We've won the jack for a light van: one in every vehicle, 200,000 a year. It's a scissor jack that the driver works by hand at the roadside, perhaps 50 times in the van's life. It lifts at the sill seam, which runs lengthwise, is up to 8 mm thick with its sealer and hangs 16 mm below the sill. The marked jacking points are 90 mm long. On a flat tyre the seam's edge is 210 mm off the ground and the jack takes 350 kg. That rises evenly to 700 kg at 280 mm and 1,150 kg at 350 mm, and it has to go on to at least 370 mm. The ground is hard but may fall 3 in 100. The van must stay up when the driver lets go, and I don't want more than 150 N at the hand.

It lives in a damp tray behind the trim, 520 x 120 x 180 mm, for ten years with no servicing. It mustn't rattle, come open or have loose bits to lose. Keep it under 4 kg.

Works cost should be about €9, so watch every extra tool and every kilo. We're a press shop that also heads wire. Two limits: the header can't cut a blank longer than 300 mm, and nothing on the assembly line can form steel once it's hardened. Tell me plainly where it falls short.

# The design

**1. What the lift asks of the screw**

A scissor's screw pull is the load divided by the tangent of the arms' angle, so the worst case isn't the top. The groove's floor stands at 117 + 376 sin(angle) mm. At 350 mm, 1,150 kg pulls 11.3 kN / 0.79 = 14.3 kN. Between the brief's points the pull peaks near 14.7 kN.

The label steps up every 15 mm, and each step allows what the van puts on the jack at the next: 375 kg from 200 mm, then 450, 525, 600, 675, 765, 865, 960, 1,055 and 1,150 kg, and at last 1,300 kg from 350 to 413 mm. Three steps, of 408 kg from 190 mm, 816 kg from 254 mm and 1,300 kg from 320 mm, would allow a pull of 20.5 kN, and the van's load would still pass them at 222 to 254 mm and at 298 to 320 mm.

The label's greatest pull is at 290 mm: 8.5 kN / 0.518 = 16.4 kN. A hand-worked jack must bear 1.5 times its marked load without a lasting bend, so I size the load path for 24.6 kN. The worst arm force is then at 350 mm: 1.5 x 6.4 kN / sin 38.3° = 15.4 kN.

**2. Arms and saddle**

The arms are 188 mm between pivots and reach 413 mm at 52°, which leaves height in hand for uneven ground. Arms of 160 mm would pull less low down. But they'd reach 413 mm only at 68°, with 197 mm of nut travel in place of 143 mm: 27 more turns.

The saddle stands 82 mm above its pivots for the same reason. Its price is a closed height of 160 mm and flatter arms at any given lift.

**3. Keeping the saddle upright**

Two arms on one shared pivot could lean over together. So each pair has its own pivots, 35 mm apart, and meshing teeth cut in the arms' edges. With teeth at base and saddle, the top can only rise straight. One wall has three teeth and the other two, half a pitch apart, so an arm meshes with its own copy. One die then serves left and right, which the cost aim wants.

The lower teeth take the side push from a slope. Sheet of 2.66 mm is thin for that. Lower arms 5.7 mm thick throughout would add about 0.75 kg and break the 4 kg limit. Instead, 3.04 mm gear plates are welded inside the lower hubs only.

**4. Nesting**

The thrust bearing is 28 mm across and must pass between the upper arm's walls, so that arm is 36 mm wide (30.7 mm inside). The lower arm takes it in with 0.3 mm a side at the knee, then widens to 58 mm at the base. Closed, the 44.9 mm saddle drops between the gear plates, 46.7 mm apart. Its skirts come down on the base rivets, which are the lower stop.

**5. Screw, nut and bearing**

- The thread is Tr 12 x 2. Its helix angle is 3.3°, against a friction angle of about 7° at a friction coefficient of 0.12, so it holds. Tr 12 x 3 saves turns, but at 5.2° thin grease could let it creep.
- At 24.6 kN the 9.5 mm core sees 347 MPa of tension and about 147 MPa of torsion, 430 MPa combined. S355 would yield, so the screw is hardened boron steel.
- A plain thrust washer of about 9 mm mean radius would add 16 N m to the thread's 15 N m: over 200 N at the hand. A 51201 ball bearing takes the thrust.
- The trunnions are 21.8 mm thick, which leaves 4.75 mm beside the plain one's 12.3 mm cross hole. A 17 mm pin would leave 2.35 mm and fail in bending.
- The nut trunnion is the most highly stressed. Half of 24.6 kN acts 14.7 mm out on a section modulus of 221 mm³: about 820 MPa. At the strength of 8.8 bolts it would yield near 20 kN, so both trunnions are hardened to that of 10.9 bolts, which yield at 900 MPa.
- Hardened pins can't be spread here, so bought circlips hold them.

**6. A crank that stays on**

The 9.525 mm rod hinges in a cross hole in the screw's head, and swaged lugs keep it there. Swung straight out, the grip circles about 47 mm off the axis and clears the ground even with the jack closed; the 48 mm height of the base pivots allows that. Swung back to 151°, it circles at 150 mm for lifting. Folded, an eye on the rod snaps over a base rivet's dome.

**7. Making it**

- Arms: S355 in progressive dies, electrocoated.
- Base and saddle: S355, blanked, formed and pierced in the press, electrocoated.
- Groove strip: S355 from a progressive die, MIG welded into the saddle and coated with it.
- Gear plates and eye: compound dies, then welded on.
- Rivets: C10C wire, drawn to yield at 300 MPa, cold headed with a shoulder, so that the spun tail clamps the front wall and leaves the arms free.
- Trunnions: boron steel, headed, drilled, one tapped, hardened to 10.9 and phosphated.
- Screw: headed in one piece. At shank size the blank would be about 460 mm long, so it starts as some 255 mm of 5/8 inch wire and the shank is reduced. Thread and grooves are rolled.
- Bearing seat: sintered. Collars: sawn tube. Crank: bent rod, zinc plated. Grip: moulded TPE.
- Bought: thrust bearing and circlips. Pads and labels are cut from felt and film.

**8. Assembly**

1. Weld the strip into the saddle, the plates into the lower arms and the eye to the crank; coat them.
2. Mesh the lower arms in the base and rivet them; do the same with the upper arms in the saddle.
3. Join the knees with the trunnions and circlips. The two trunnions look alike, so the fitter must look for the thread.
4. With the linkage raised, feed the screw, with the bearing already on it, through the seat, the plain trunnion and both collars into the nut. Crimp the collars.
5. Fit the crank, swage its lugs and push on the grip.
6. Grease, run the full stroke, close, and stick on pads and labels.

**9. Check against the brief**

The model below can't be released yet: its arms aren't proven against a push across them.

- **Tray, 520 x 120 x 180 mm:** met; about 466 x 105 x 160 mm with the crank folded.
- **Mass, 4 kg:** met; the volumes add up to about 3.5 kg, above the 3 kg I planned with.
- **Seam:** met; the groove is 12 mm wide and 68 mm long. The seam's edge rests on its floor, 13 mm below the saddle's crest, and hangs 16 mm, so the sill stays 3 mm clear.
- **Start at 210 mm:** met, with 50 mm to spare. A closed height of 160 mm rules out low cars.
- **Height, 370 mm:** met; 413 mm rated, with a stop at 416 mm.
- **Load:** to be tested. The label covers the van at every height, and by calculation the jack bears 1.5 times the label. The nut trunnion then sees about 820 of its 900 MPa. Each arm wall takes 7.7 kN: over 21 x 2.66 mm that is 138 MPa, and the lower arms' kinks add about 80, together some 220 of 355 MPa. The saddle rivets see 7.7 kN x 4.46 mm / 142 mm³ = 242 of 300 MPa. The bearing goes 18% past its static rating, which may mark its races. I haven't worked out whether the saddle's tall walls could buckle; the test at 1.5 times the label must show that too, and that the bearing still runs freely afterwards.
- **Hand force, 150 N:** met; about 100 N at the 150 mm throw. Below about 350 mm that throw would hit the ground, so under load the crank is worked as a lever, at about 40 N, and flipped over every half turn. That is some 70 strokes from 210 mm, and it's slow. The narrow throw is for running up empty; under load it would bend the rod.
- **Stays up when released:** met; at 3.3° the thread holds down to a friction coefficient of 0.056, and I reckon with 0.12.
- **Slope, 3 in 100:** missed so far where the road falls along the van, and to be tested where it falls across. The slope pushes sideways with about 340 N; I estimate that the lower teeth yield near 1 kN. On a road that falls along the van, the push comes across the arms instead. Their open channels twist easily, so the van must be braked and chocked; the arms must also be worked out and tested for those 340 N with the 1,150 kg on them, which adds to any lean, and stiffened if they give, with 0.5 kg in hand.
- **50 lifts, ten damp years, no rattle, no coming open:** to be tested. Paint, zinc, phosphate and grease serve the damp; pads and the sprung crank serve the rattle, and the crank's catch keeps the screw from turning.
- **No loose pieces:** met; the crank's lugs are 12 mm across and can't pass its 9.7 mm hole, and all else is fastened or trapped.
- **Cost, €9:** not costed; that must be worked out for 200,000 a year before release. One die for both arms of a pair, local gear plates and a one-piece screw serve it.

Weak spots that stay open:

- Thread pressure reaches about 44 MPa in service, high for anything used often. The 50 lifts must be run under load to show that the thread doesn't gall.
- Some teeth will bed in on the first lift. If the saddle leans after it, they must be made thicker.
- Soft ground isn't worked out; the brief has hard ground.

design.py (build123d, millimetres) builds the pieces and their assembly, and ends with product, the parts list, where each made piece names the folder of its shop programs. Its other words: bodies: what moves as one, the first standing still; joins: how the copies of a body hold; joints: a tree, each at 0 in the pose drawn; after: joints that move first; holds_by: the pair that keeps a setting, or hand, or load; lifted: off the floor for this move; flexible: thin and springy; stops: copies that meet at the end of a range; loops: pins that close a linkage; couples: gears, screws, belts and cables; order: each copy with the way it comes from, and how far; show: about six seconds of the product at work; set: formed after fitting; carries: the load of its use; yearly: how many are made in a year; spec: the ratings, loads, sizes and flows of such a product; lead: screwed in along its way.

FILE: design.py
"""Scissor car jack with a captive folding crank, closed. Rated 1,300 kg at 413 mm."""
from math import acos, asin, ceil, cos, degrees, radians, sin, sqrt, tan

from build123d import *


THICK = 2.66  # 12 gauge, for every pressing but the gear plates
PLAY, PIN_PLAY = 0.3, 0.2  # between walls that turn on each other, and off every pivot pin

# Linkage
ARM, PIVOT_X, PIVOT_Z = 188, 17.5, 48
CLOSED, RAISED = 4.5, 413  # the arms' angle when closed; the height of the groove's floor at full load
OVERTRAVEL = 4  # of the nut, from there to its stop

# Arms: the lower one takes the upper one in at the knee, and widens toward the base between two kinks
UPPER_W, DEPTH, ARM_BEND, TAPER, KINK = 36, 17, 2.2, 3, 17
EAR_R, NECK, CORNER_R, WEB_END = 15, 10.5, 1.3, 22
LIP, LIP_ANGLE, LIP_END, LIP_R = 3, 60, 29, 2.5
HOLES, HOLE_D, HOLE_FIRST, HOLE_PITCH, PILOT_D, PILOT_X = 3, 18, 30, 25, 8, 154
UPPER_WEB_START, SCALLOP_X = 6, 3.5  # under the saddle
SLOTS_X, SLOT_L, SLOT_W = (51, 94), 36, 18  # in the lower web
HUB_R, TIP_R, TIP_ROUND = 13.3, 21.2, 0.7  # stub teeth, eight to the circle
TOOTH_PITCH, TOOTH_T, PRESSURE, MID_TOOTH = 45, 6.5, 30, 28  # backlash remains when the load takes up the pins' play
PLATE_T = 3.04  # 11 gauge gear plates double the lower teeth, which hold the raised jack upright

# Base
BASE_L, BASE_W, BASE_H, BASE_BEND = 160, 98, 63, 5.5
WAIST_X, WAIST_R, FLARE, FLARE_R = 33, 20, 33, 30
CREST_X, CREST_R, TOE_H = 48, 5, 22
BOSS_SIDE, BOSS_END, BOSS_H, BOSS_R, EMBOSS_SLOPE = 16, 10, 3.5, 9, 35

# Saddle, and the groove that takes the seam of a car's sill
SADDLE_L, SADDLE_H, SADDLE_BEND = 56, 82, 4
SKIRT_R = 8  # below the rivets
BEAD_W, BEAD_D, BEAD_SHOULDER, BEAD_POINT, BEAD_R, BEAD_TIP_R = 20, 1.5, 17, -10, 40, 6
GROOVE_W, GROOVE_D, FLOOR_BEND, SHOULDER_BEND = 12, 12, 2.2, 3.5
STRIP_W, STRIP_L, STRIP_R, STRIP_GAP, STRIP_Z = 31, 68, 2, 0.5, 81

# Rivets and trunnions are stepped pins; heads, domes and hollows are (diameter, height)
RIVET_HOLE, TAIL_HOLE, RIVET_HEAD = 11.5, 9.5, (16, 3)
HEAD_RELIEF = 0.4  # a base rivet seats on its shoulder alone: its head clears the back wall by more than rivet and base scatter
DOME, HEAD_R = (14, 4), 1
KNEE_HOLE = 22
PIN_HEAD, PIN_HOLLOW, PIN_TIP, PIN_TIP_R = (27, 4), (8, 6), 27.5, 3
SPOT_D, SPOT_DEPTH, SINK_D = 16.5, 0.5, 12.4  # the flat that a collar bears on, and its countersink
JOURNAL_D, CLIP_GROOVE, CLIP_T, CLIP_BACK, CLIP_LUG, CLIP_HOLE = 16, (15.2, 1.1), 1, 2.2, 3.7, 1.7
PAD_D, PAD_T = 22, 4

# Screw: thread Tr 12 x 2 - 7H/7e to ISO 2904, which locks itself at 3.3 degrees of helix
THREAD_D, PITCH, CORE_D, NUT_BORE, NUT_ROOT_D, FLANK, ROOT_W = 12, 2, 9.5, 10, 12.5, 15, 0.65
CREST_D, SHANK_D, SHANK_HOLE, SPIGOT_D = 11.95, 11.85, 12.3, 13.85  # shank and spigot each centre a race of the bearing
BLANK_D, RUN_OUT, LEAD_IN = 10.7, 4, 1.2
FLANGE_D, FLANGE_T = 24, 3
HEX_AF, HEX_D, HEX_L, HEX_ROUND, CROSS_HOLE_Z = 17, 19, 14, 2, 9.5
BEARING_BORE, HOUSING_BORE, BEARING_D, BEARING_H = 12, 14, 28, 11  # thrust ball bearing 51201 to ISO 104, 20.8 kN static
RACE_T, CAGE_T, BALLS_D = 3.2, 3.6, 25
SEAT_WEB, SEAT_H = 2, 6
COLLAR_D, COLLAR_WALL, COLLAR_L = 15.875, 1.8, 20  # 5/8 inch tube, long enough to be crimped clear of the knee
CRIMP_D, CRIMP_L, CRIMP_CONE = 10, 5.5, 1.5  # the grooves that the collars are crimped into

# Crank
ROD_D, ROD_HOLE, ROD_BEND = 9.525, 9.7, 20
LEG_BACK, LEG_FRONT, VEE_IN, VEE_OUT, VEE_ANGLE, REACH, TOE_IN = 27, 20, 55, 40, 42, 323, 1.5
PRESET = 2  # the vee is bent so many degrees further than it sits, and presses the eye on its rivet with 30 N
LUG_L, LUG_T, LUG_SPAN, LUG_CORE, LUG_R = 5.5, 1.8, 12, 7.5, 1.5
EYE_D, EYE_TAPER = 25, 18
EYE_HOLE, EYE_NECK = 11, 24.7
GRIP_D, GRIP_L, GRIP_END, GRIP_DRAFT = 13, 26, 2, 0.5
GRIP_STRETCH, BARB, BARB_R = 0.4, (11, 2), 0.7  # the grip is stretched over the rod and catches behind its upset end
TURNED, FOLDED = 20, 5.9  # about the screw and about its own leg: stowed, the rod lies on the lip of a lower arm

RATING_LABEL, CODE_LABEL, LABEL_W, LABEL_T, LABEL_R = (84, 139), (129, 72), 27, 0.2, 2

KNEE_X, KNEE_Z = PIVOT_X + ARM * cos(radians(CLOSED)), PIVOT_Z + ARM * sin(radians(CLOSED))
TOP_Z, WALL_Z, LIP_Z = 2 * KNEE_Z - PIVOT_Z, ARM_BEND + THICK - DEPTH, NECK + THICK / 2
KNEE_W = UPPER_W + 2 * (PLAY + THICK)
HUB_W = KNEE_W + 2 * (ARM - 2 * KINK) * tan(radians(TAPER))
WAIST_W, SADDLE_W = HUB_W + 2 * (PLAY + THICK), UPPER_W + 2 * (PLAY + BEAD_D + THICK)
RIVET_D, TAIL_D, PIN_D, JOURNAL_HOLE = RIVET_HOLE - PIN_PLAY, TAIL_HOLE - PIN_PLAY, KNEE_HOLE - PIN_PLAY, JOURNAL_D + PIN_PLAY
SKIRT = TOP_Z - PIVOT_Z - RIVET_HOLE / 2  # wound shut, the saddle is drawn down on the base rivets
DOME_R = (DOME[0] ** 2 / 4 + DOME[1] ** 2) / (2 * DOME[1])
PIN_SHOULDER, CLIP_Z, SPOT_X = KNEE_W / 2 + PLAY, (KNEE_W + PLAY) / 2, PIN_D / 2 - SPOT_DEPTH
SEAT_X = -KNEE_X - PIN_D / 2 - SEAT_WEB
FLANGE_X = SEAT_X - BEARING_H
STROKE = OVERTRAVEL + ceil(2 * ARM * (cos(radians(CLOSED)) - cos(asin((RAISED - PIVOT_Z - STRIP_Z + GROOVE_D) / (2 * ARM)))))
SCREW_L, THREAD_L = KNEE_X + PIN_D / 2 - FLANGE_X, STROKE + PIN_D + RUN_OUT
THRUST_X, STOP_X = -KNEE_X + SPOT_X + PLAY, KNEE_X - SPOT_X - STROKE  # the working faces of the two collars
CRIMPS_Z = FLANGE_X - THRUST_X - COLLAR_L, FLANGE_X - STOP_X + COLLAR_L - CRIMP_L
UP, DOWN = (Align.CENTER, Align.CENTER, Align.MIN), (Align.CENTER, Align.CENTER, Align.MAX)


def polar(r, angle):
    return r * cos(radians(angle)), r * sin(radians(angle))


def ring(outside, bore, height):
    with BuildPart() as part:
        Cylinder(outside / 2, height, align=UP)
        Hole(bore / 2)
    return part.part


def tooth():
    """One involute tooth along +x; it keeps its thickness below the base circle."""
    base_r = PIVOT_X * cos(radians(PRESSURE))

    def involute(r):
        angle = acos(min(1, base_r / r))
        return tan(angle) - angle

    flank = [polar(r, degrees(TOOTH_T / 2 / PIVOT_X + involute(PIVOT_X) - involute(r)) * max(1, base_r / r)) for r in (HUB_R - PLAY, PIVOT_X, TIP_R)]
    with BuildSketch() as sketch:
        with BuildLine():
            ThreePointArc(*flank)
            for x, y in flank[::2]:
                Line((x, 0), (x, y))
            mirror(about=Plane.XZ)
        make_face()
        fillet(sketch.vertices().group_by(Axis.X)[-1], TIP_ROUND)
    return sketch.sketch


def sector(teeth):
    with BuildSketch() as hub:
        Circle(HUB_R)
        with PolarLocations(0, teeth, 180 - MID_TOOTH - (teeth - 1) * TOOTH_PITCH / 2, teeth * TOOTH_PITCH):
            add(tooth())
        fillet(hub.vertices().group_by(SortBy.DISTANCE)[0].sort_by(Axis.X)[:2 * teeth], CORNER_R)
    return hub.sketch


def make_gear_plate():
    with BuildPart() as plate:
        extrude(sector(3), PLATE_T / 2, both=True)
        Hole((RIVET_HOLE + PLAY) / 2)
    return plate.part


def arm_wall(teeth, knee_hole, web_start, length=ARM):
    """The flat part of an arm's wall, from its toothed hub to the ear at the knee."""
    web_end = length - WEB_END
    with BuildSketch() as wall:
        add(sector(teeth))
        split(bisect_by=Plane.ZX.offset(-NECK))
        Polygon((0, -NECK), (web_start, -NECK), (web_start, WALL_Z), (web_end, WALL_Z), (web_end, -NECK), (length, -HUB_R),
                (length, HUB_R), (web_end, NECK), (0, NECK), align=None)
        with Locations((length, 0)):
            Circle(EAR_R)
        on_teeth = lambda corner: corner.X < THICK and corner.Y > PLAY - NECK
        on_fold = lambda corner: abs(corner.Y - WALL_Z) < PLAY
        fillet([corner for corner in wall.vertices() if not on_teeth(corner) and not on_fold(corner)], CORNER_R)
        Circle(RIVET_HOLE / 2, mode=Mode.SUBTRACT)
        with Locations((length, 0)):
            Circle(knee_hole / 2, mode=Mode.SUBTRACT)
    return wall.sketch


def arm_walls(back_hole, web_start, length=ARM):
    """The back wall has three teeth and the front one two, so that an arm meshes with its own copy."""
    return [arm_wall(3, back_hole, web_start, length), arm_wall(2, KNEE_HOLE, web_start, length)]


def channel(hub_w, knee_w, back_hole, web_start, holes):
    """An arm, web down."""
    def outline(inset, *places):
        half = [(x, hub_w / 2 - inset + (knee_w - hub_w) / 2 * min(max((x - KINK) / (ARM - 2 * KINK), 0), 1)) for x in places]
        return [(x, -y) for x, y in half] + half[::-1]

    with BuildPart() as arm:
        for wall, side in zip(arm_walls(back_hole, web_start), (1, -1)):
            with BuildSketch(Plane.XZ):
                add(wall)
            extrude(amount=hub_w, dir=(0, side, 0))
        with BuildSketch():
            for inset, mode in ((0, Mode.ADD), (THICK, Mode.SUBTRACT)):
                Polygon(outline(inset, -TIP_R, KINK, ARM - KINK, ARM + TIP_R), align=None, mode=mode)
        extrude(amount=TIP_R, both=True, mode=Mode.INTERSECT)
        with BuildPart() as web:
            with BuildSketch(Plane.XY.offset(-DEPTH)):
                Polygon(outline(0, web_start, ARM - WEB_END), align=None)
            extrude(amount=DEPTH - NECK)
            fillet(web.edges().group_by(Axis.Z)[0].filter_by(Axis.Y, reverse=True), ARM_BEND + THICK)
            offset(amount=-THICK, openings=[web.faces().sort_by(Axis.Z)[-1], *web.faces().filter_by(Axis.X)])
            with BuildSketch(Plane.XY.offset(-DEPTH)):
                add(holes)
            extrude(amount=THICK, mode=Mode.SUBTRACT)
    return arm.part


def upper_holes():
    with BuildSketch() as holes:
        with Locations((SCALLOP_X, 0), *[(HOLE_FIRST + k * HOLE_PITCH, 0) for k in range(HOLES)]):
            Circle(HOLE_D / 2)
        with Locations((PILOT_X, 0)):
            Circle(PILOT_D / 2)
    return holes.sketch


def make_upper_arm():
    # One pressing serves both sides
    return channel(UPPER_W, UPPER_W, KNEE_HOLE, UPPER_WEB_START, upper_holes())


def lower_holes():
    with BuildSketch() as holes:
        with Locations(*[(x, 0) for x in SLOTS_X]):
            SlotOverall(SLOT_L, SLOT_W)
    return holes.sketch


def make_lower_arm():
    across_wall = Plane((ARM / 2, (HUB_W + KNEE_W) / 4 - THICK / 2, 0), polar(1, 90 - TAPER), polar(1, -TAPER))
    with BuildPart() as arm:
        add(channel(HUB_W, KNEE_W, JOURNAL_HOLE, WEB_END, lower_holes()))
        with BuildPart() as lips:  # flared edges stiffen the walls
            with BuildSketch(across_wall):
                with BuildLine():
                    root = Line((0, 0), (0, LIP_Z))
                    bend = JernArc(root @ 1, root % 1, ARM_BEND + THICK / 2, -LIP_ANGLE)
                    PolarLine(bend @ 1, LIP, 90 - LIP_ANGLE)
                trace(line_width=THICK)
            extrude(amount=ARM / 2 - LIP_END, both=True)
            fillet(lips.edges().filter_by(lambda edge: edge.length < LIP).group_by(Axis.Z)[-1], LIP_R)
            mirror(about=Plane.XZ)
    return arm.part


def base_form(inset):
    """The room within the base's outer face (inset 0) or inner face (inset THICK), before its rim is trimmed."""
    flare_x, shift = WAIST_X + (BASE_W - WAIST_W) / 2 / tan(radians(FLARE)), inset * tan(radians(FLARE / 2))
    end, boss_end, boss_waist = BASE_L / 2 + BOSS_END, BASE_L / 2 - BOSS_END, WAIST_W / 2 - BOSS_SIDE
    boss_wing = boss_waist + (boss_end - WAIST_X) * tan(radians(FLARE))
    half = [(-boss_end, boss_wing), (-WAIST_X, boss_waist), (WAIST_X, boss_waist), (boss_end, boss_wing)]
    with BuildPart() as form:
        with BuildSketch(Plane.XY.offset(inset)) as plan:
            Polygon((0, 0), (end, 0), (end, BASE_W / 2 - inset), (flare_x + shift, BASE_W / 2 - inset),
                    (WAIST_X + shift, WAIST_W / 2 - inset), (0, WAIST_W / 2 - inset), align=None)
            fillet(plan.vertices().group_by(Axis.X)[2], FLARE_R - inset)
            fillet(plan.vertices().group_by(Axis.X)[1], WAIST_R + inset)
            mirror(about=Plane.YZ)
            mirror(about=Plane.XZ)
        extrude(amount=BASE_H + THICK)
        fillet(form.edges().group_by(Axis.Z)[0].filter_by(Axis.Y, reverse=True), BASE_BEND + THICK - inset)
        with BuildSketch(Plane.XY.offset(inset)) as boss:  # a raised panel stiffens the floor
            Polygon(*[(x, -y) for x, y in half], *half[::-1], align=None)
            fillet(boss.vertices(), BOSS_R)
            if inset:
                offset(amount=inset * tan(radians(EMBOSS_SLOPE / 2)))
        extrude(amount=BOSS_H, taper=90 - EMBOSS_SLOPE, mode=Mode.SUBTRACT)
        foot, *_, crest = form.edges(Select.LAST).group_by(Axis.Z)
        fillet(foot, 2 * THICK - inset)
        fillet(crest, THICK + inset)
    return form.part


def rivet_holes(z):
    """A pair of rivets passes through the back wall with its bodies, and through the front wall with its tails."""
    with BuildPart() as holes:
        with Locations(*[Pos(x, 0, z) * Rot(X=-90) for x in (-PIVOT_X, PIVOT_X)]):
            Cylinder(RIVET_HOLE / 2, BASE_W, align=UP)
            Cylinder(TAIL_HOLE / 2, BASE_W, align=DOWN)
    return holes.part


def make_base():
    with BuildPart() as base:
        add(base_form(0))
        add(base_form(THICK), mode=Mode.SUBTRACT)
        with BuildSketch(Plane.XZ) as side:
            Polygon((0, 0), (BASE_L / 2, 0), (BASE_L / 2, TOE_H), (CREST_X, BASE_H), (0, BASE_H), align=None)
            mirror(about=Plane.YZ)
            fillet(side.vertices().sort_by(Axis.Y)[2:], CREST_R)
        extrude(amount=BASE_W, both=True, mode=Mode.INTERSECT)
        add(rivet_holes(PIVOT_Z), mode=Mode.SUBTRACT)
    return base.part


def groove_form(inset):
    """Section of the room above the groove strip's underside (inset 0) or upper side (inset THICK)."""
    wall, rim, lip = GROOVE_W / 2 + THICK - inset, STRIP_W / 2 + STRIP_GAP, inset - THICK
    with BuildSketch() as form:
        Polygon((0, lip - GROOVE_D), (wall, lip - GROOVE_D), (wall, lip), (rim, lip), (rim, THICK), (0, THICK), align=None)
        fillet(form.vertices().sort_by_distance((wall, lip))[0], SHOULDER_BEND + inset)
        fillet(form.vertices().sort_by_distance((wall, lip - GROOVE_D))[0], FLOOR_BEND + THICK - inset)
        mirror(about=Plane.YZ)
    return form.sketch


def make_groove_strip():
    with BuildPart() as strip:
        with BuildSketch(Plane.YZ):
            add(groove_form(0))
            add(groove_form(THICK), mode=Mode.SUBTRACT)
        extrude(amount=STRIP_L, both=True)
        with BuildSketch():
            RectangleRounded(STRIP_L, STRIP_W, STRIP_R)
        extrude(amount=2 * GROOVE_D, both=True, mode=Mode.INTERSECT)
    return strip.part


def bead(inset):
    """Stiffens a wall of the saddle, and its back keeps the teeth in line."""
    half = [(BEAD_W / 2, BEAD_SHOULDER), (BEAD_W / 2, 2 * SADDLE_H)]
    with BuildPart() as form:
        with BuildSketch() as outline:
            Polygon((0, BEAD_POINT), *half, *[(-x, y) for x, y in half[::-1]], align=None)
            fillet(outline.vertices().group_by(Axis.Y)[1], BEAD_R)
            fillet(outline.vertices().sort_by(Axis.Y)[0], BEAD_TIP_R)
            if inset:
                offset(amount=inset * tan(radians(EMBOSS_SLOPE / 2)), kind=Kind.INTERSECTION)
        extrude(amount=BEAD_D, taper=90 - EMBOSS_SLOPE)
    return form.part


def saddle_form(inset):
    """The room within the saddle's outer face (inset 0) or inner face (inset THICK), before it is trimmed."""
    wall = Location(Plane.XZ.offset(inset - SADDLE_W / 2))
    with BuildPart() as form:
        with Locations((0, 0, SADDLE_H - inset)):
            Box(SADDLE_L + SKIRT, SADDLE_W - 2 * inset, SADDLE_H + SKIRT + THICK, align=DOWN)
        fillet(form.edges().filter_by(Axis.X).group_by(Axis.Z)[-1], SADDLE_BEND + THICK - inset)
        with Locations(wall, Rot(Z=180) * wall):  # sunk and run out at the top, so that they leave the die
            add(bead(inset), mode=Mode.SUBTRACT)
    return form.part


def make_saddle():
    with BuildPart() as saddle:
        add(saddle_form(0))
        add(saddle_form(THICK), mode=Mode.SUBTRACT)
        with BuildSketch(Plane.XZ) as side:
            with Locations((0, -SKIRT)):
                Rectangle(SADDLE_L, SADDLE_H + SKIRT, align=(Align.CENTER, Align.MIN))
            fillet(side.vertices().group_by(Axis.Y)[0], SKIRT_R)
            with Locations((-PLAY, STRIP_Z), (PLAY, STRIP_Z)):  # the strip has room at its sides and lies on the notch's floor
                add(groove_form(0), mode=Mode.SUBTRACT)
        extrude(amount=SADDLE_W, both=True, mode=Mode.INTERSECT)
        add(rivet_holes(0), mode=Mode.SUBTRACT)
    return saddle.part


def rivet(grip, spun):
    """Head on z = 0, body down. The tail is spun to a dome that clamps the front wall on the shoulder, and leaves the arms free."""
    with BuildPart() as dome:
        with Locations((0, 0, DOME_R - DOME[1])):
            Sphere(DOME_R)
        split(bisect_by=Plane.XY, keep=Keep.BOTTOM)
    with BuildPart() as pin:
        Cylinder(RIVET_HEAD[0] / 2, RIVET_HEAD[1], align=UP)
        fillet(pin.edges().sort_by(Axis.Z)[-1], HEAD_R)
        Cylinder(RIVET_D / 2, grip - THICK, align=DOWN)
        Cylinder(TAIL_D / 2, grip, align=DOWN)
        end = pin.faces().sort_by(Axis.Z)[0]
        if spun:
            add(Pos(end.center()) * dome.part)
        else:
            extrude(end, dome.part.volume / end.area)
    return pin.part


def make_base_rivet(spun=True):
    return rivet(WAIST_W + HEAD_RELIEF, spun)


def make_saddle_rivet(spun=True):
    return rivet(SADDLE_W, spun)


def trunnion():
    """The headed pin that both trunnions are made from. A lower ear turns between its step and its circlip, and holds it both ways."""
    with BuildPart() as pin:
        with Locations((0, 0, PIN_SHOULDER)):
            Cylinder(PIN_HEAD[0] / 2, PIN_HEAD[1], align=UP)
            fillet(pin.edges().filter_by(GeomType.CIRCLE), HEAD_R)
            Cylinder(PIN_D / 2, KNEE_W - THICK + PLAY / 2, align=DOWN)
        with Locations((0, 0, -PIN_TIP)):
            Cylinder(JOURNAL_D / 2, PIN_TIP, align=UP)
            fillet(pin.edges().sort_by(Axis.Z)[0], PIN_TIP_R)
            Cylinder(PIN_HOLLOW[0] / 2, PIN_HOLLOW[1], align=UP, mode=Mode.SUBTRACT)
    return pin.part


def bored_trunnion(bore):
    """Grooved, drilled along x, and spot faced and countersunk on the side toward the middle of the jack."""
    with BuildPart() as pin:
        add(trunnion())
        with Locations((0, 0, -CLIP_Z - CLIP_GROOVE[1])):
            add(ring(PIN_D, *CLIP_GROOVE), mode=Mode.SUBTRACT)
        with Locations(Plane.ZY.offset(SPOT_X)):
            Cylinder(SPOT_D / 2, PIN_D, align=UP, mode=Mode.SUBTRACT)
            CounterSinkHole(bore / 2, SINK_D / 2, counter_sink_angle=90)
    return pin.part


def make_plain_trunnion():
    return bored_trunnion(SHANK_HOLE)


def make_circlip():
    bore = CLIP_GROOVE[0] / 2
    with BuildPart() as clip:
        with BuildSketch():
            with Locations((0, CLIP_T / 2)):
                Circle(bore + CLIP_BACK - CLIP_T / 2)
            with Locations((0, CLIP_T / 2 - bore - CLIP_LUG / 2)):
                SlotOverall(2 * CLIP_LUG + CLIP_T, CLIP_LUG)
                Rectangle(CLIP_T, 2 * CLIP_LUG, mode=Mode.SUBTRACT)
                with GridLocations(CLIP_LUG + CLIP_T, 0, 2, 1):
                    Circle(CLIP_HOLE / 2, mode=Mode.SUBTRACT)
            Circle(bore, mode=Mode.SUBTRACT)
        extrude(amount=-CLIP_T)
    return clip.part


def thread_groove(root_d, mouth_d):
    """One right-hand turn of the trapezoidal groove, from +x at z = 0."""
    mouth_w = ROOT_W + abs(mouth_d - root_d) * tan(radians(FLANK))
    with BuildPart() as groove:
        with BuildLine():
            Helix(PITCH, PITCH, root_d / 2)
        with BuildSketch(Plane.XZ):
            Polygon((root_d / 2, -ROOT_W / 2), (mouth_d / 2, -mouth_w / 2), (mouth_d / 2, mouth_w / 2), (root_d / 2, ROOT_W / 2), align=None)
        sweep(is_frenet=True)
    return groove.part


def make_nut_trunnion():
    with BuildPart() as nut:
        add(bored_trunnion(NUT_BORE))
        with Locations(*[Plane.YZ.offset((PIN_D - PITCH) / 2 - k * PITCH) for k in range(ceil(PIN_D / PITCH) + 1)]):
            add(thread_groove(NUT_ROOT_D, CORE_D), rotation=(0, 0, TURNED), mode=Mode.SUBTRACT)
    return nut.part

def screw_blank():
    """Flange on z = 0, shank down; without flats, grooves or thread."""
    with BuildPart() as blank:
        Cylinder(HEX_D / 2, FLANGE_T + HEX_L, align=UP)
        fillet(blank.edges().sort_by(Axis.Z)[-1], HEX_ROUND)
        Cylinder(FLANGE_D / 2, FLANGE_T, align=UP)
        fillet(blank.edges().filter_by(GeomType.CIRCLE).group_by(SortBy.RADIUS)[-1].sort_by(Axis.Z)[-1], HEAD_R)
        for d, length, next_d in ((SPIGOT_D, RACE_T, SHANK_D), (SHANK_D, SCREW_L - THREAD_L - RUN_OUT, BLANK_D)):
            Cylinder(d / 2, length, align=DOWN)
            with Locations((0, 0, -length)):
                Cone(next_d / 2, d / 2, d - next_d, align=DOWN)
        Cylinder(BLANK_D / 2, SCREW_L, align=DOWN)
    return blank.part

def make_lead_screw():
    """Hexagon, flange and screw are one piece."""
    with BuildPart() as screw:
        with Locations((0, 0, -SCREW_L)):
            Cylinder(CREST_D / 2, THREAD_L, align=UP)
        add(screw_blank())
        chamfer(screw.edges().sort_by(Axis.Z)[0], LEAD_IN)
        with BuildSketch(Plane.XY.offset(FLANGE_T)):
            Circle(FLANGE_D / 2)
            RegularPolygon(HEX_AF / 2, 6, major_radius=False, mode=Mode.SUBTRACT)
        extrude(amount=HEX_L, mode=Mode.SUBTRACT)
        with Locations(Pos(Z=CROSS_HOLE_Z) * Rot(X=90)):
            Hole(ROD_HOLE / 2)
        with Locations(*[(0, 0, z) for z in CRIMPS_Z]):
            add(ring(COLLAR_D, CRIMP_D, CRIMP_L), mode=Mode.SUBTRACT)
        with Locations(*[(0, 0, k * PITCH - SCREW_L) for k in range(-1, ceil(THREAD_L / PITCH))]):
            add(thread_groove(CORE_D, NUT_ROOT_D), mode=Mode.SUBTRACT)
    return screw.part


def make_shaft_race():
    return ring(BEARING_D, BEARING_BORE, RACE_T)


def make_ball_cage():
    with BuildPart() as cage:
        Cylinder(BEARING_D / 2, CAGE_T)
        Cylinder(BALLS_D / 2, BEARING_H - 2 * RACE_T)  # the balls are drawn as one ring with their nylon cage
        Hole(HOUSING_BORE / 2)
    return cage.part


def make_housing_race():
    return ring(BEARING_D, HOUSING_BORE, RACE_T)


def make_bearing_seat():
    with BuildPart() as seat:
        add(ring(BEARING_D, SHANK_HOLE, SEAT_H))
        with Locations(Pos(Z=SEAT_WEB + PIN_D / 2) * Rot(X=90)):  # curved to bed on the trunnion
            Hole(PIN_D / 2)
    return seat.part


def make_collar():
    """Working face on z = 0. The far end is crimped into a groove of the screw and butts against the groove's wall."""
    bore, cone_z = COLLAR_D - 2 * COLLAR_WALL, COLLAR_L - CRIMP_L
    neck = sqrt(CRIMP_D**2 + COLLAR_D**2 - bore**2)
    inside, outside = ([(d / 2, 0), (d / 2, cone_z), (crimped / 2, cone_z + CRIMP_CONE), (crimped / 2, COLLAR_L)]
                       for d, crimped in ((bore, CRIMP_D), (COLLAR_D, neck)))
    with BuildPart() as collar:
        with BuildSketch(Plane.XZ):
            Polygon(*outside, *inside[::-1], align=None)
        revolve(axis=Axis.Z)
    return collar.part


def crank_corners():
    """The crank's centre line, lying flat. The leg that hinges in the screw's head runs along y."""
    corners = [Vector(0, LEG_BACK), Vector(0, -LEG_FRONT)]
    for length, angle in ((VEE_IN, VEE_ANGLE - 90), (VEE_OUT, VEE_ANGLE), (REACH, TOE_IN)):
        corners.append(corners[-1] + polar(length, angle))
    return corners


def make_crank(swaged=True):
    with BuildPart() as crank:
        with BuildLine():
            path = FilletPolyline(*crank_corners(), radius=ROD_BEND)
        with BuildSketch(Plane.XZ.offset(-LEG_BACK)):
            Circle(ROD_D / 2)
        sweep()
        with Locations(path ^ 1):
            Cylinder(BARB[0] / 2, BARB[1], align=DOWN)
        if swaged:  # lugs, pinched out of the rod on both sides of the screw's head, keep it captive
            with BuildSketch(Plane.YZ) as lugs:
                with GridLocations(HEX_AF + LUG_L + 2 * PLAY, 0, 2, 1):
                    RectangleRounded(LUG_L, LUG_SPAN, LUG_R)
                    Rectangle(LUG_L, LUG_CORE, mode=Mode.SUBTRACT)
            extrude(amount=ROD_D, both=True, mode=Mode.SUBTRACT)
            extrude(lugs.sketch, LUG_T / 2, both=True)
    return crank.part


def make_eye():
    """The stowing catch: as the crank folds, its face rides up the dome of a base rivet, until the dome snaps into its hole."""
    with BuildPart() as eye:
        with BuildSketch() as outline:
            with BuildLine():
                rim = CenterArc((0, 0), EYE_D / 2, -90, 90 + EYE_TAPER)
                flank = PolarLine(rim @ 1, EYE_NECK - (rim @ 1).Y, 90 + EYE_TAPER, length_mode=LengthMode.VERTICAL)
                Line(flank @ 1, (0, EYE_NECK))
                mirror(about=Plane.YZ)
            make_face()
            fillet(outline.vertices().group_by(Axis.Y)[-1], CORNER_R)
        extrude(amount=THICK)
        Hole(EYE_HOLE / 2)
    return eye.part


def grip_bore():
    with BuildPart() as bore:
        with Locations((0, 0, GRIP_L - GRIP_END)):
            for d, length in ((ROD_D, GRIP_L - GRIP_END), BARB):
                Cylinder((d - GRIP_STRETCH) / 2, length, align=DOWN)
        fillet(bore.edges().filter_by(GeomType.CIRCLE).group_by(SortBy.RADIUS)[-1], BARB_R)
        Cone((BARB[0] + GRIP_STRETCH) / 2, (ROD_D - GRIP_STRETCH) / 2, BARB[1], align=UP)  # leads the upset end in
    return bore.part


def make_grip():
    with BuildPart() as grip:
        with BuildSketch():
            Circle(GRIP_D / 2)
        extrude(amount=GRIP_L, taper=GRIP_DRAFT)
        fillet(grip.edges().sort_by(Axis.Z)[-1], GRIP_END)
        add(grip_bore(), mode=Mode.SUBTRACT)
    return grip.part


def make_pad():
    with BuildPart() as pad:
        Cylinder(PAD_D / 2, PAD_T, align=UP)
    return pad.part


def label(length):
    with BuildPart() as film:
        with BuildSketch():
            RectangleRounded(length, LABEL_W, LABEL_R)
        extrude(amount=LABEL_T)
    return film.part


def make_rating_label():
    return label(RATING_LABEL[1])


def make_code_label():
    return label(CODE_LABEL[1])


HINGE = Pos(FLANGE_X - CROSS_HOLE_Z, 0, KNEE_Z) * Rot(X=TURNED)
STOWED = HINGE * Rot(Y=-FOLDED)
ALONG_ROD = STOWED * Pos(crank_corners()[-2]) * Rot(Z=TOE_IN)
ROD_SLOPE = degrees(asin(ALONG_ROD.x_axis.direction.Z))
EYE_Y = DOME_R - DOME[1] - WAIST_W / 2 - sqrt(DOME_R**2 - EYE_HOLE**2 / 4)

if __name__ == "__main__":
    sides = [Rot(Z=180), Rot()]  # crank side, nut side
    lower = [side * Pos(PIVOT_X, 0, PIVOT_Z) * Rot(Y=-CLOSED) for side in sides]
    upper = [side * Pos(PIVOT_X, 0, TOP_Z) * Rot(Y=CLOSED) for side in sides]
    knees = [side * Pos(KNEE_X, 0, KNEE_Z) * Rot(X=90) for side in sides]
    axis = Pos(Z=KNEE_Z) * Rot(Y=90)
    plates = [Pos(Y=side * ((HUB_W - PLATE_T) / 2 - THICK)) * Rot(90, 0, turn) for side, turn in ((1, 0), (-1, TOOTH_PITCH / 2))]
    lower_arm, upper_arm, circlip, pad = make_lower_arm(), make_upper_arm(), make_circlip(), make_pad()
    base_rivet, saddle_rivet, gear_plate, collar = make_base_rivet(), make_saddle_rivet(), make_gear_plate(), make_collar()
    assembly = Compound(children=[
        Location() * make_base(),  # Base-1
        *[place * lower_arm for place in lower],  # Lower arm
        *[place * plate * gear_plate for place in lower for plate in plates],  # Gear plate
        *[place * Rot(X=180) * upper_arm for place in upper],  # Upper arm
        Pos(Z=TOP_Z) * make_saddle(),  # Saddle-1
        Pos(Z=TOP_Z + STRIP_Z) * Rot(Z=90) * make_groove_strip(),  # Groove strip-1
        *[Pos(x, WAIST_W / 2 + HEAD_RELIEF, PIVOT_Z) * Rot(X=-90) * base_rivet for x in (-PIVOT_X, PIVOT_X)],  # Base rivet
        *[Pos(x, SADDLE_W / 2, TOP_Z) * Rot(X=-90) * saddle_rivet for x in (-PIVOT_X, PIVOT_X)],  # Saddle rivet
        knees[0] * make_plain_trunnion(),  # Plain trunnion-1
        knees[1] * make_nut_trunnion(),  # Nut trunnion-1
        *[place * Pos(Z=-CLIP_Z) * circlip for place in knees],  # Circlip
        *[place * Pos(Z=PIN_SHOULDER + PIN_HEAD[1]) * pad for place in knees],  # Pad
        HINGE * Pos(X=CROSS_HOLE_Z) * Rot(Y=-90) * make_lead_screw(),  # Lead screw-1
        axis * Pos(Z=FLANGE_X) * make_housing_race(),  # Housing race-1
        axis * Pos(Z=FLANGE_X + BEARING_H / 2) * make_ball_cage(),  # Ball cage-1
        axis * Pos(Z=SEAT_X - RACE_T) * make_shaft_race(),  # Shaft race-1
        axis * Pos(Z=SEAT_X) * make_bearing_seat(),  # Bearing seat-1
        axis * Pos(Z=THRUST_X) * collar,  # Collar-1
        axis * Pos(Z=STOP_X) * Rot(Y=180) * collar,  # Collar-2
        STOWED * make_crank(),  # Crank-1
        Pos(PIVOT_X, EYE_Y, PIVOT_Z) * Rot(90, 0, ROD_SLOPE) * make_eye(),  # Eye-1
        ALONG_ROD * Pos(X=REACH + GRIP_END - GRIP_L) * Rot(Y=90) * make_grip(),  # Grip-1
        upper[1] * Pos(RATING_LABEL[0], 0, DEPTH) * make_rating_label(),  # Rating label-1
        upper[0] * Pos(CODE_LABEL[0], 0, DEPTH) * make_code_label(),  # Code label-1
    ])

LEFT, RIGHT, FRONT, BACK, BELOW, ABOVE = (-1, 0, 0), (1, 0, 0), (0, -1, 0), (0, 1, 0), (0, 0, -1), (0, 0, 1)
LEG = {"at": HINGE.position, "axis": -HINGE.y_axis.direction}
WOUND, SWING = 360 * STROKE / PITCH, 333
SMALL_THROW, FULL_THROW = 180, 151  # unfolded so far, the grip circles 50 mm off the axis to run the jack up empty, or 150 mm to lift
S355, C10C, BORON_STEEL = "structural steel S355", "cold-heading steel C10C", "bolt steel 23MnB4"  # the sheet is S355MC
GREASE = "lithium grease NLGI 2 with MoS2"  # for life: on the thread, the bearing, the pivots and the teeth
MADE = {
    "Base": (S355, "black paint"),
    "Lower arm": (S355, "black paint"),
    "Gear plate": (S355, "black paint"),
    "Upper arm": (S355, "black paint"),
    "Saddle": (S355, "black paint"),
    "Groove strip": (S355, "black paint"),
    "Base rivet": (C10C, "blackened steel"),
    "Saddle rivet": (C10C, "blackened steel"),  # both rivets from wire drawn to yield at 300 MPa
    "Plain trunnion": (BORON_STEEL, "blackened steel"),
    "Nut trunnion": (BORON_STEEL, "blackened steel"),  # both trunnions hardened to the strength of 10.9 bolts
    "Lead screw": (BORON_STEEL, "#62625c steel"),
    "Bearing seat": ("sintered steel", "blackened steel"),
    "Collar": (S355, "blackened steel"),
    "Crank": (S355, "zinc steel"),  # bright drawn S355J2C to EN 10277, which yields at 520 MPa
    "Eye": (S355, "zinc steel"),
    "Grip": ("TPE", "black plastic"),
    "Pad": ("felt", "#8c8470 felt"),
    "Rating label": ("PVC", "#f7e21c plastic"),
    "Code label": ("PVC", "white plastic"),
}
SET = ("Base rivet", "Saddle rivet", "Collar", "Crank")


def pivot(name, on, moves, x, z):
    return {"name": name, "type": "hinge", "on": on, "moves": moves, "at": [x, 0, z], "axis": BACK}


def put(way, travel, *copies):
    return {"put": copies, "from": way, "travel": travel}


product = {
    "name": "Scissor car jack",
    "yearly": 200000,
    "pieces": {
        **{name: {"folder": name.lower().replace(" ", "_"), "material": material, "finish": finish, "set": name in SET}
           for name, (material, finish) in MADE.items()},
        **{name: {"bought": "thrust ball bearing 51201, 12x28x11, nylon cage, greased", "material": "bearing steel 100Cr6", "finish": finish}
           for name, finish in (("Shaft race", "steel"), ("Ball cage", "#c9c7a4 plastic"), ("Housing race", "steel"))},
        "Circlip": {"bought": "circlip DIN 471 - 16 x 1", "material": "spring steel", "finish": "blackened steel", "flexible": True},
    },
    "bodies": {
        "base": ["Base-1", "Base rivet-1", "Base rivet-2"],
        "left leg": ["Lower arm-1", "Gear plate-1", "Gear plate-2"],
        "right leg": ["Lower arm-2", "Gear plate-3", "Gear plate-4"],
        "left arm": ["Upper arm-1", "Code label-1"],
        "right arm": ["Upper arm-2", "Rating label-1"],
        "saddle": ["Saddle-1", "Groove strip-1", "Saddle rivet-1", "Saddle rivet-2"],
        "trunnion": ["Plain trunnion-1", "Circlip-1", "Pad-1", "Bearing seat-1", "Shaft race-1", "Ball cage-1"],
        "nut": ["Nut trunnion-1", "Circlip-2", "Pad-2"],
        "screw": ["Lead screw-1", "Housing race-1", "Collar-1", "Collar-2"],
        "crank": ["Crank-1", "Eye-1", "Grip-1"],
    },
    "joins": [
        ["Groove strip-1", "Saddle-1", "weld"],  # MIG, under both overhanging ends
        # Projection welded in a jig that lines up holes and teeth; the dimples are not drawn
        *[[f"Gear plate-{k}", f"Lower arm-{ceil(k / 2)}", "weld"] for k in (1, 2, 3, 4)],
        ["Eye-1", "Crank-1", "weld"],  # MIG on both sides of its neck; the bead is not drawn
        *[[f"Collar-{k}", "Lead screw-1", "crimp"] for k in (1, 2)],
        ["Grip-1", "Crank-1", "press"],  # and caught behind the rod's upset end
        *[[f"{name} rivet-{k}", f"{name}-1", "stake"] for name in ("Base", "Saddle") for k in (1, 2)],
        ["Circlip-1", "Plain trunnion-1", "snap"],
        ["Circlip-2", "Nut trunnion-1", "snap"],
        ["Pad-1", "Plain trunnion-1", "glue"],  # pads and labels are self-adhesive
        ["Pad-2", "Nut trunnion-1", "glue"],
        ["Code label-1", "Upper arm-1", "glue"],
        ["Rating label-1", "Upper arm-2", "glue"],
    ],
    "joints": [
        pivot("left foot", "base", "left leg", -PIVOT_X, PIVOT_Z),
        pivot("right foot", "base", "right leg", PIVOT_X, PIVOT_Z),
        pivot("left knee", "left leg", "left arm", -KNEE_X, KNEE_Z),  # both turn on the plain trunnion
        pivot("right knee", "right leg", "nut", KNEE_X, KNEE_Z),
        pivot("left shoulder", "left arm", "saddle", -PIVOT_X, TOP_Z),
        pivot("right shoulder", "saddle", "right arm", PIVOT_X, TOP_Z),
        {"name": "wind", "type": "screw", "on": "nut", "moves": "screw", "at": [KNEE_X, 0, KNEE_Z], "axis": RIGHT, "pitch": PITCH,
         "range": [0, WOUND], "after": {"unfold": SMALL_THROW}},
        {"name": "bearing", "type": "hinge", "on": "screw", "moves": "trunnion", "at": [FLANGE_X, 0, KNEE_Z], "axis": RIGHT},
        # Under load and too low for the full throw, the crank is worked as a lever and flipped over after each half turn.
        {"name": "unfold", "type": "hinge", "on": "screw", "moves": "crank", **LEG, "range": [0, SWING], "holds_by": ["Eye-1", "Base rivet-2"], "lifted": True},
    ],
    "loops": [
        {"between": ["trunnion", "left leg"], "at": [-KNEE_X, KNEE_W / 2, KNEE_Z], "axis": BACK},
        {"between": ["nut", "right arm"], "at": [KNEE_X, 0, KNEE_Z], "axis": BACK},
    ],
    "couples": [
        {"follows": "right foot", "drive": "left foot", "ratio": -1, "between": ["Lower arm-2", "Lower arm-1"]},
        {"follows": "right shoulder", "drive": "left shoulder", "ratio": 1, "between": ["Upper arm-2", "Upper arm-1"]},
    ],
    "stops": [
        # The arms pull the saddle down on its stop, which takes up all play and keeps the nut on the thread.
        # The threads are timed so that the jack comes tight as the crank comes round to its catch
        {"joint": "wind", "at": 0, "between": ["Saddle-1", "Base rivet-1"]},
        {"joint": "wind", "at": WOUND, "between": ["Nut trunnion-1", "Collar-2"]},
        {"joint": "unfold", "at": 0, "between": ["Crank-1", "Lower arm-1"]},
        {"joint": "unfold", "at": SWING, "between": ["Crank-1", "Base-1"]},
    ],
    "order": [
        {"group": "top", "steps": [
            {"put": ["Saddle-1"]},
            put(ABOVE, 20, "Groove strip-1"),
            put(LEFT, 50, "Upper arm-1"),
            put(RIGHT, 50, "Upper arm-2"),
            put(BACK, 60, "Saddle rivet-1", "Saddle rivet-2")]},
        *[{"group": f"leg {k}", "steps": [{"put": [f"Lower arm-{k}"]}, put(way, 45, f"Gear plate-{2 * k - 1}", f"Gear plate-{2 * k}")]}
          for k, way in ((1, RIGHT), (2, LEFT))],
        {"group": "spindle", "steps": [{"put": ["Lead screw-1"]}, put(RIGHT, 460, "Shaft race-1", "Ball cage-1", "Housing race-1")]},
        {"group": "handle", "steps": [{"put": ["Crank-1"]}, put(BELOW, 20, "Eye-1")]},
        {"put": ["Base-1"]},
        put(ABOVE, 50, "@leg 1"),
        put(RIGHT, 100, "@leg 2"),
        put(BACK, 90, "Base rivet-1", "Base rivet-2"),
        put(ABOVE, 60, "@top"),
        put(BACK, 60, "Plain trunnion-1"),
        put(FRONT, 10, "Circlip-1"),
        # With the linkage held raised, the collars are slipped over the screw's tip between the knees, and dies crimp them from
        # front and back. The steps are drawn closed
        put(RIGHT, 440, "Collar-1"),
        put(RIGHT, 220, "Collar-2"),
        put(FRONT, 60, "Nut trunnion-1"),
        put(BACK, 10, "Circlip-2"),
        put(LEFT, 20, "Bearing seat-1"),
        {"put": ["@spindle"], "path": [[-12 * PITCH, 0, 0], [-SCREW_L, 0, 0]], "lead": PITCH, "at": [0, 0, KNEE_Z]},
        put(LEG["axis"], 50, "@handle"),
        put(ALONG_ROD.x_axis.direction, 30, "Grip-1"),
        put(BACK, 10, "Pad-1"),
        put(FRONT, 10, "Pad-2"),
        put(ABOVE, 10, "Rating label-1", "Code label-1"),
    ],
    "show": [
        {"move": {"unfold": SMALL_THROW}, "seconds": 1.2},
        {"move": {"wind": 1080}, "seconds": 1.8, "steady": True},
        {"move": {"wind": WOUND, "unfold": FULL_THROW}, "seconds": 3.5, "steady": True},
    ],
    # The rating is given at 413 mm, where the screw pulls 10 kN. The label has eleven steps, from 375 kg at 200 mm, the lowest lifting
    # height, to 1,300 kg from 350 mm. They allow a pull of 16.4 kN at most, and the load path is sized for 1.5 times that.
    "carries": [{"on": ["Groove strip-1"], "newtons": 12750}],
    "spec": {"size": [470, None, None], "grams": 3000, "work": [{"drive": "wind", "by": "arm", "out": "left foot", "travel": 47}]},
}
